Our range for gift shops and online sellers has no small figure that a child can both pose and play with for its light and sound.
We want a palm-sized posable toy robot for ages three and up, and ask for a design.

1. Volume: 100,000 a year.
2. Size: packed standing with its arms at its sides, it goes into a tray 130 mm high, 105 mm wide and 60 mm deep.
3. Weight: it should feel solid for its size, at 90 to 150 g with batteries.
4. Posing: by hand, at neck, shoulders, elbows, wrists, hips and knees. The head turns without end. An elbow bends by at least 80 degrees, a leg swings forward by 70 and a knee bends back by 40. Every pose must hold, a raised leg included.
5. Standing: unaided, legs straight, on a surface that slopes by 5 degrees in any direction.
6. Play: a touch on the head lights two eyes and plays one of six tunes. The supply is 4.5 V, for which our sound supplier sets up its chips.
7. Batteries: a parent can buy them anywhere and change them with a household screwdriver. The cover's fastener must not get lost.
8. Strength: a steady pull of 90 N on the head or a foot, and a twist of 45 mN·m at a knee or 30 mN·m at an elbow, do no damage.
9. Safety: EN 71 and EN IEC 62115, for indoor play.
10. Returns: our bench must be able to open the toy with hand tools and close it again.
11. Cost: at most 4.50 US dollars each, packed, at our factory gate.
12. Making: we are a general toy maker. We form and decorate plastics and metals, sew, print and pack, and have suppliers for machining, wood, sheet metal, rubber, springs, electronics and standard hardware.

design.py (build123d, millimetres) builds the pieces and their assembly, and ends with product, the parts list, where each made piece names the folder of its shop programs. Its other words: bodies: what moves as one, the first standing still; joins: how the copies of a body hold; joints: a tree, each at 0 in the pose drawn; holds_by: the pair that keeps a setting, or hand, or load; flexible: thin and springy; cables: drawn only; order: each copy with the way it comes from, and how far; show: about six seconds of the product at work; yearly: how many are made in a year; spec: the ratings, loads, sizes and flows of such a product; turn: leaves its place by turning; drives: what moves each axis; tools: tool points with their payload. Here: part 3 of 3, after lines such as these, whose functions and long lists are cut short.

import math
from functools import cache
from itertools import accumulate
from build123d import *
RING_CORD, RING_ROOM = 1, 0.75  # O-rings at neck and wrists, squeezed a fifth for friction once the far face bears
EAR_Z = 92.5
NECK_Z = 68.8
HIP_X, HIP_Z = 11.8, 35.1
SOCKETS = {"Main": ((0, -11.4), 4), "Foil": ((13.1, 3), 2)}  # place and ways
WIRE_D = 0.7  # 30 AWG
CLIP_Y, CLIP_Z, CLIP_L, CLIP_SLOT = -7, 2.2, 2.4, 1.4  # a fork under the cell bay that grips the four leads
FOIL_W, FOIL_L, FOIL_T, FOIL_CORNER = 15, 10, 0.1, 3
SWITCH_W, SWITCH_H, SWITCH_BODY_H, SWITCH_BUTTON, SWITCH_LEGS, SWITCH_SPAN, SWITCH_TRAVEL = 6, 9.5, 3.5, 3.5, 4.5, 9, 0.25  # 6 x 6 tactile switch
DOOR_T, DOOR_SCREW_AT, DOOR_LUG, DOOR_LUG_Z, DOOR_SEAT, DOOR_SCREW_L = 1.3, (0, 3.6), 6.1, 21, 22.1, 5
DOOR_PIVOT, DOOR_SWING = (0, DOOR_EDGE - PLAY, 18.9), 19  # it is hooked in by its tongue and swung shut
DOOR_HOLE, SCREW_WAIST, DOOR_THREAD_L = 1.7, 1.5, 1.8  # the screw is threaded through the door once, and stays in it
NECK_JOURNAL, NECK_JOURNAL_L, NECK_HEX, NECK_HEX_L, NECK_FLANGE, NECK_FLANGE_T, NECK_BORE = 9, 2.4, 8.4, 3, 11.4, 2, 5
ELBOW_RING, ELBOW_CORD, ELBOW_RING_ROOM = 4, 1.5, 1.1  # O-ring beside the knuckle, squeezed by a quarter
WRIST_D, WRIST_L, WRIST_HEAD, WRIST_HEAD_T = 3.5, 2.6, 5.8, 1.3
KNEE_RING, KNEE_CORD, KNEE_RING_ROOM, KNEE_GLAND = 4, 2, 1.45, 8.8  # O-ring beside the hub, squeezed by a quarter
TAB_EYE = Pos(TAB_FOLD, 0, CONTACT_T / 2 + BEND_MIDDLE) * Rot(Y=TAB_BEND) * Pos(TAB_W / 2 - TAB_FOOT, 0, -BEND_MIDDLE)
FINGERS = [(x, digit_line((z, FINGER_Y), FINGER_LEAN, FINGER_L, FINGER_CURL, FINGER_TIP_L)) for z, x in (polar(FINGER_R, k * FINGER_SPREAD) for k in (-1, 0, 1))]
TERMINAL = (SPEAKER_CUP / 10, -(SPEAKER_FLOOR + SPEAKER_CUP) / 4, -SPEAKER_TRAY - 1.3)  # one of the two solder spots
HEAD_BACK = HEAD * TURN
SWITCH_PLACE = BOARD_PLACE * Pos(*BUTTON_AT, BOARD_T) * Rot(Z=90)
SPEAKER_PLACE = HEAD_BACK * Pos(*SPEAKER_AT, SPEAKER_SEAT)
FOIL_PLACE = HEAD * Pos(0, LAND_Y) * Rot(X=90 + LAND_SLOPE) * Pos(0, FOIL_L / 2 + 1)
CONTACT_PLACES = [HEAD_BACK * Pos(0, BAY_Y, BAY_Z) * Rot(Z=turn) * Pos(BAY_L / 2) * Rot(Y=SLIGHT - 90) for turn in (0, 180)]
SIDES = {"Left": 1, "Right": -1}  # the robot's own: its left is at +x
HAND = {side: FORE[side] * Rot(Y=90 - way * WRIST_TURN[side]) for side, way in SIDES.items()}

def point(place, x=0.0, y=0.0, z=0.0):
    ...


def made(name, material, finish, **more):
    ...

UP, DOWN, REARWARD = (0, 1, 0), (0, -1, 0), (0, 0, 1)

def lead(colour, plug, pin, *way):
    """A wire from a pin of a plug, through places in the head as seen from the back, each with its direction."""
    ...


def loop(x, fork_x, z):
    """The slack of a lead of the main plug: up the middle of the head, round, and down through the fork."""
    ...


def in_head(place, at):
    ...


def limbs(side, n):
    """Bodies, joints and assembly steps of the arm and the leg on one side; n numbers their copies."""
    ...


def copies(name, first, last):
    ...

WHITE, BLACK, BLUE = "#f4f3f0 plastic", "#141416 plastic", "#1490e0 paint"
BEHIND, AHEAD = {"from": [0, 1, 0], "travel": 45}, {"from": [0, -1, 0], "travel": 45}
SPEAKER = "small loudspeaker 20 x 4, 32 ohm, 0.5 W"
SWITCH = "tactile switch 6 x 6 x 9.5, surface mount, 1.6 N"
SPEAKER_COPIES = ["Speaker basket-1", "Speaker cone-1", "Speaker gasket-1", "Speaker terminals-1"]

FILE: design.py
SOCKET_COPIES, PLUG_COPIES = ([f"{name} {half}-1" for name in SOCKETS] for half in ("socket", "plug"))
LEFT, RIGHT = limbs("Left", 1), limbs("Right", 2)

product = {
    "name": "Posable toy robot with light and sound",
    "yearly": 100000,
    "pieces": {
        **made("Torso front", "zinc", BLUE), **made("Torso rear", "zinc", BLUE),
        **made("Chest panel", "ABS", BLACK, set=True),
        **made("Liner", "rubber NBR", "black rubber"),
        **made("Neck post", "acetal (POM)", WHITE),
        **made("Helmet front", "ABS", WHITE), **made("Helmet rear", "ABS", WHITE, set=True),
        **made("Visor frame", "ABS", "#c9cacf paint", set=True),
        **made("Lens", "PC", "#1c0e12 plastic"),
        **made("Ear cap", "ABS", BLUE),
        **made("Baffle", "ABS", BLACK),
        **made("Board", "FR4", "green"),
        **made("Button", "ABS", WHITE), **made("Door", "ABS", WHITE),
        **made("Touch foil", "copper", "copper"),
        **made("Cell contact", "spring steel", "nickel", flexible=True, set=True),
        **made("Upper arm", "acetal (POM)", BLACK), **made("Thigh", "acetal (POM)", BLACK),
        **made("Hand", "ABS", BLACK), **made("Thumb", "ABS", BLACK),
        **{k: v for side in SIDES for half in ("front", "rear") for k, v in made(f"{side} forearm {half}", "ABS", WHITE).items()},
        **{k: v for side in SIDES for half in ("outer", "inner") for k, v in made(f"{side} boot {half}", "zinc", BLUE).items()},
        "Shell screw": {"bought": "TAPPING 2x6"},
        "Board screw": {"bought": "TAPPING 2x8"},
        "Forearm screw": {"bought": "TAPPING 1.7x8"},
        "Boot screw": {"bought": "TAPPING 1.7x8"},
        "Thumb screw": {"bought": "TAPPING 1.7x5"},
        "Door screw": {"bought": "captive pan-head screw M2 x 5, cross recess", "material": "steel", "finish": "zinc steel", "grams": 0.2,
                       "threads": [{"male": True, "d": 2, "pitch": 0.4, "from": [0, 0, DOOR_THREAD_L - DOOR_SCREW_L], "to": [0, 0, -DOOR_SCREW_L]}]},
        "Door nut": {"bought": "ISO4032 M2"},
        "Neck ring": {"bought": f"ORING {NECK_JOURNAL}x{RING_CORD}"},
        "Elbow ring": {"bought": f"ORING {ELBOW_RING}x{ELBOW_CORD}"},
        "Knee ring": {"bought": f"ORING {KNEE_RING}x{KNEE_CORD}"},
        "Wrist ring": {"bought": f"ORING {WRIST_D}x{RING_CORD}"},
        "Cell": {"bought": "alkaline button cell LR44, 1.5 V, 120 mAh", "material": "steel", "finish": "nickel", "grams": 2},
        "Eye LED": {"bought": "LED lamp 3 mm, red, 2 V 20 mA", "material": "epoxy", "finish": "red clear", "grams": 0.1},
        "Switch body": {"bought": SWITCH, "material": "pa6", "finish": "black plastic", "grams": 0.25},
        "Switch button": {"bought": SWITCH, "material": "pom", "finish": "grey plastic", "grams": 0.088},
        **{f"{name} socket": {"bought": f"JST SH socket BM0{ways}B-SRSS-TB, {ways} ways, 1 A", "material": "pa6", "finish": "ivory plastic", "grams": 0.02 * ways} for name, (_, ways) in SOCKETS.items()},
        **{f"{name} plug": {"bought": f"JST SH plug SHR-0{ways}V-S-B, {ways} ways, keyed, with crimped leads", "material": "pa6", "finish": "white plastic", "grams": 0.02 * ways} for name, (_, ways) in SOCKETS.items()},
        "Speaker basket": {"bought": SPEAKER, "material": "zinc steel", "finish": "zinc steel", "grams": 2.4},
        "Speaker cone": {"bought": SPEAKER, "material": "polyester film", "finish": "black", "grams": 0.08, "flexible": True},
        "Speaker gasket": {"bought": SPEAKER, "material": "grey board", "finish": "grey", "grams": 0.04},
        "Speaker terminals": {"bought": SPEAKER, "material": "epoxy board with solder pads", "finish": "green", "grams": 0.01},
    },
    "bodies": {
        "torso": ["Torso front-1", "Torso rear-1", "Chest panel-1", *copies("Shell screw", 1, 3), *copies("Liner", 1, 4)],
        "head": ["Neck post-1", "Neck ring-1", "Helmet front-1", "Helmet rear-1", *copies("Shell screw", 4, 7), "Visor frame-1", "Lens-1", *copies("Ear cap", 1, 2), "Baffle-1", "Board-1", *copies("Board screw", 1, 2),
                 *copies("Eye LED", 1, 2), "Switch body-1", *SOCKET_COPIES, *PLUG_COPIES, "Touch foil-1", *SPEAKER_COPIES, *copies("Cell contact", 1, 2), *copies("Cell", 1, 3), "Door-1", "Door nut-1", "Door screw-1"],
        "button": ["Button-1", "Switch button-1"],
        **LEFT[0], **RIGHT[0],
    },
    "joins": [
        ["Chest panel-1", "Torso front-1", "stake"],
        ["Visor frame-1", "Helmet front-1", "stake"],
        ["Touch foil-1", "Helmet front-1", "glue"],
        ["Speaker gasket-1", "Helmet rear-1", "glue"],
        ["Helmet rear-1", "Door nut-1", "stake"],
        *[[copy, "Helmet rear-1", "stake"] for copy in copies("Cell contact", 1, 2)],
        *[[copy, "Board-1", "solder"] for copy in (*copies("Eye LED", 1, 2), "Switch body-1", *SOCKET_COPIES)],
        *[[plug, socket, "press"] for plug, socket in zip(PLUG_COPIES, SOCKET_COPIES)],
        ["Button-1", "Switch button-1", "press"],
    ],
    "joints": [
        {"name": "neck", "type": "hinge", "on": "torso", "moves": "head", "at": [0, 0, NECK_Z], "axis": [0, 0, 1], "holds_by": ["Torso rear-1", "Neck ring-1"]},
        *LEFT[1], *RIGHT[1],
        {"name": "button", "type": "slide", "on": "head", "moves": "button", "at": point(SWITCH_PLACE, z=SWITCH_H), "axis": [0, -1, 0], "range": [0, SWITCH_TRAVEL], "holds_by": ["Switch body-1", "Switch button-1"]},
    ],
    "drives": [],  # no motors: every joint is posed by hand and held by friction
    "tools": [{"on": f"Hand-{n}", "at": point(HAND[side], 0, *FINGERS[1][1][2][::-1]), "payload_kg": 0} for n, side in enumerate(SIDES, 1)],
    # Supply: one rail of 4.5 V from three LR44 cells, 150 mA at most, through the red and the black lead, the main plug, a diode and a resettable fuse.
    # The voice chip drives the speaker by a transistor, through the main plug and the two yellow leads, and each eye with 5 mA while it sounds.
    # Its inputs are the button, which is on the board, and a touch chip, which the white lead and its own plug join to the foil. No wire leaves the head.
    # The four leads of the back lie in one loop in the middle of the head, clear of the screw bosses, and are gripped in the fork;
    # they are long enough for the back to stand 35 mm off while a finger seats the plug.
    "cables": [
        *(lead(colour, "Main", pin, *loop(way * 1.5, way * WIRE_D / 2, CLIP_Z + 1.2), ((way * 1.2, -11.5, 2.4), (way, -2, -2)), ((way * 2.8, -12, -2), (way, 1, -1)), (in_head(place * TAB_EYE, (0, 0, 0)), (way, 0.6, 0)))
          for colour, pin, way, place in zip(("red", "black"), (4, 1), (1, -1), CONTACT_PLACES)),
        *(lead("yellow", "Main", pin, *loop(way * 0.5, way * WIRE_D / 2, CLIP_Z + 2), ((way * 2.7, -11, 3.8), (way, 0, 0)), ((way * 5, -8, 3.8), UP), (in_head(SPEAKER_PLACE, (way * TERMINAL[0], *TERMINAL[1:])), REARWARD))
          for pin, way in ((3, 1), (2, -1))),
        lead("white", "Foil", 1, ((10.5, 5.5, 0), (-1, 1, 0)), ((6.5, 13, -1.5), (-1, 3, -1)), (in_head(FOIL_PLACE, (-FOIL_W / 4, 0, FOIL_T)), UP)),
    ],
    "spec": {
        "size": [None, None, 117],
        "grams": 114,
        "volts": 4.5,
        "loads": [{"on": "Left boot outer-1", "newtons": 90, "way": [0, 0, -1], "at": [HIP_X, 0, 0]}, {"on": "Helmet front-1", "newtons": 90, "way": [0, 0, 1], "at": [0, 0, EAR_Z]},  # a child's pull
                  {"joint": "left knee", "newton_metres": 0.045}, {"joint": "left elbow", "newton_metres": 0.03}],  # about what makes them slip
    },
    "order": [  # the foil gets its lead on its backing paper, before it is stuck in; the back of the head is wired on the bench, and plugged in as it goes on
        {"group": "board", "steps": [{"put": ["Board-1"]}, {"put": copies("Eye LED", 1, 2), **AHEAD}, {"put": ["Switch body-1", "Switch button-1"], **BEHIND}, {"put": SOCKET_COPIES, **BEHIND}]},
        {"group": "back of the head", "steps": [
            {"put": ["Helmet rear-1"]}, {"put": ["Door nut-1"], **AHEAD}, {"put": SPEAKER_COPIES, **AHEAD}, {"put": copies("Cell contact", 1, 2), **BEHIND}]},
        {"group": "head", "steps": [
            {"put": ["Helmet front-1"]}, {"put": ["Lens-1"], **AHEAD}, {"put": ["Visor frame-1"], **AHEAD}, {"put": ["Touch foil-1"], "path": [[0, 0, -2], [0, 25, 0]]},
            {"put": ["Baffle-1"], **BEHIND}, {"put": ["@board"], **BEHIND}, {"put": copies("Board screw", 1, 2), **BEHIND}, {"put": ["Button-1"], **BEHIND}, {"put": PLUG_COPIES, **BEHIND},
            {"put": [*copies("Ear cap", 1, 2), "Neck post-1"], **BEHIND}, {"put": ["@back of the head"], **BEHIND}, {"put": copies("Shell screw", 4, 7), **BEHIND},
            {"put": ["Neck ring-1"], "from": [0, 0, -1], "travel": 6}]},
        *LEFT[2], *RIGHT[2],
        {"put": ["Torso front-1"]},
        {"put": ["Chest panel-1"], **AHEAD},
        {"put": copies("Liner", 1, 4), **BEHIND},
        *({"put": [f"@{group}"], **BEHIND} for group in ("head", "left arm", "right arm", "left leg", "right leg")),
        {"put": ["Torso rear-1"], **BEHIND},
        {"put": copies("Shell screw", 1, 3), **BEHIND},
        *({"put": [f"Cell-{n}"], **BEHIND} for n in (1, 3, 2)),
        {"put": ["Door-1"], "turn": {"at": point(HEAD_BACK, *DOOR_PIVOT), "axis": [-1, 0, 0], "angle": DOOR_SWING}, "from": [0, 2, 1], "travel": 30},
        {"put": ["Door screw-1"], **BEHIND},
    ],
    "show": [
        {"move": {"button": SWITCH_TRAVEL}, "seconds": 0.2},
        {"light": True, "seconds": 0.3},
        {"move": {"button": 0, "neck": 30, "left shoulder.turn": -150, "right shoulder.turn": 30, "right elbow": 20, "left hip.turn": -30, "right hip.turn": 30}, "seconds": 1.2},
        {"move": {"left elbow": -40, "left wrist": 120, "right wrist": -90, "right shoulder.tilt": 10}, "seconds": 0.7},
        {"move": {"left elbow": 0, "left wrist": 0, "right shoulder.tilt": 0, "left hip.turn": 0, "right hip.turn": 0}, "seconds": 0.7},
        {"move": {"neck": -35, "left shoulder.turn": 30, "right shoulder.turn": 110, "right elbow": -30, "right wrist": 0, "left hip.lean": 60, "left hip.tilt": 8, "left knee": 40}, "seconds": 1.1},
        {"move": {"neck": 20, "left shoulder.turn": -90, "right shoulder.turn": -30, "left hip.lean": 0, "left hip.tilt": 0, "left knee": 0}, "seconds": 0.7},
        {"move": {"right hip.lean": 60, "right knee": 40}, "seconds": 0.6},
        {"move": {"neck": 0, "left shoulder.turn": 0, "right shoulder.turn": 0, "right elbow": 0, "right hip.lean": 0, "right knee": 0}, "seconds": 0.9},
    ],
}
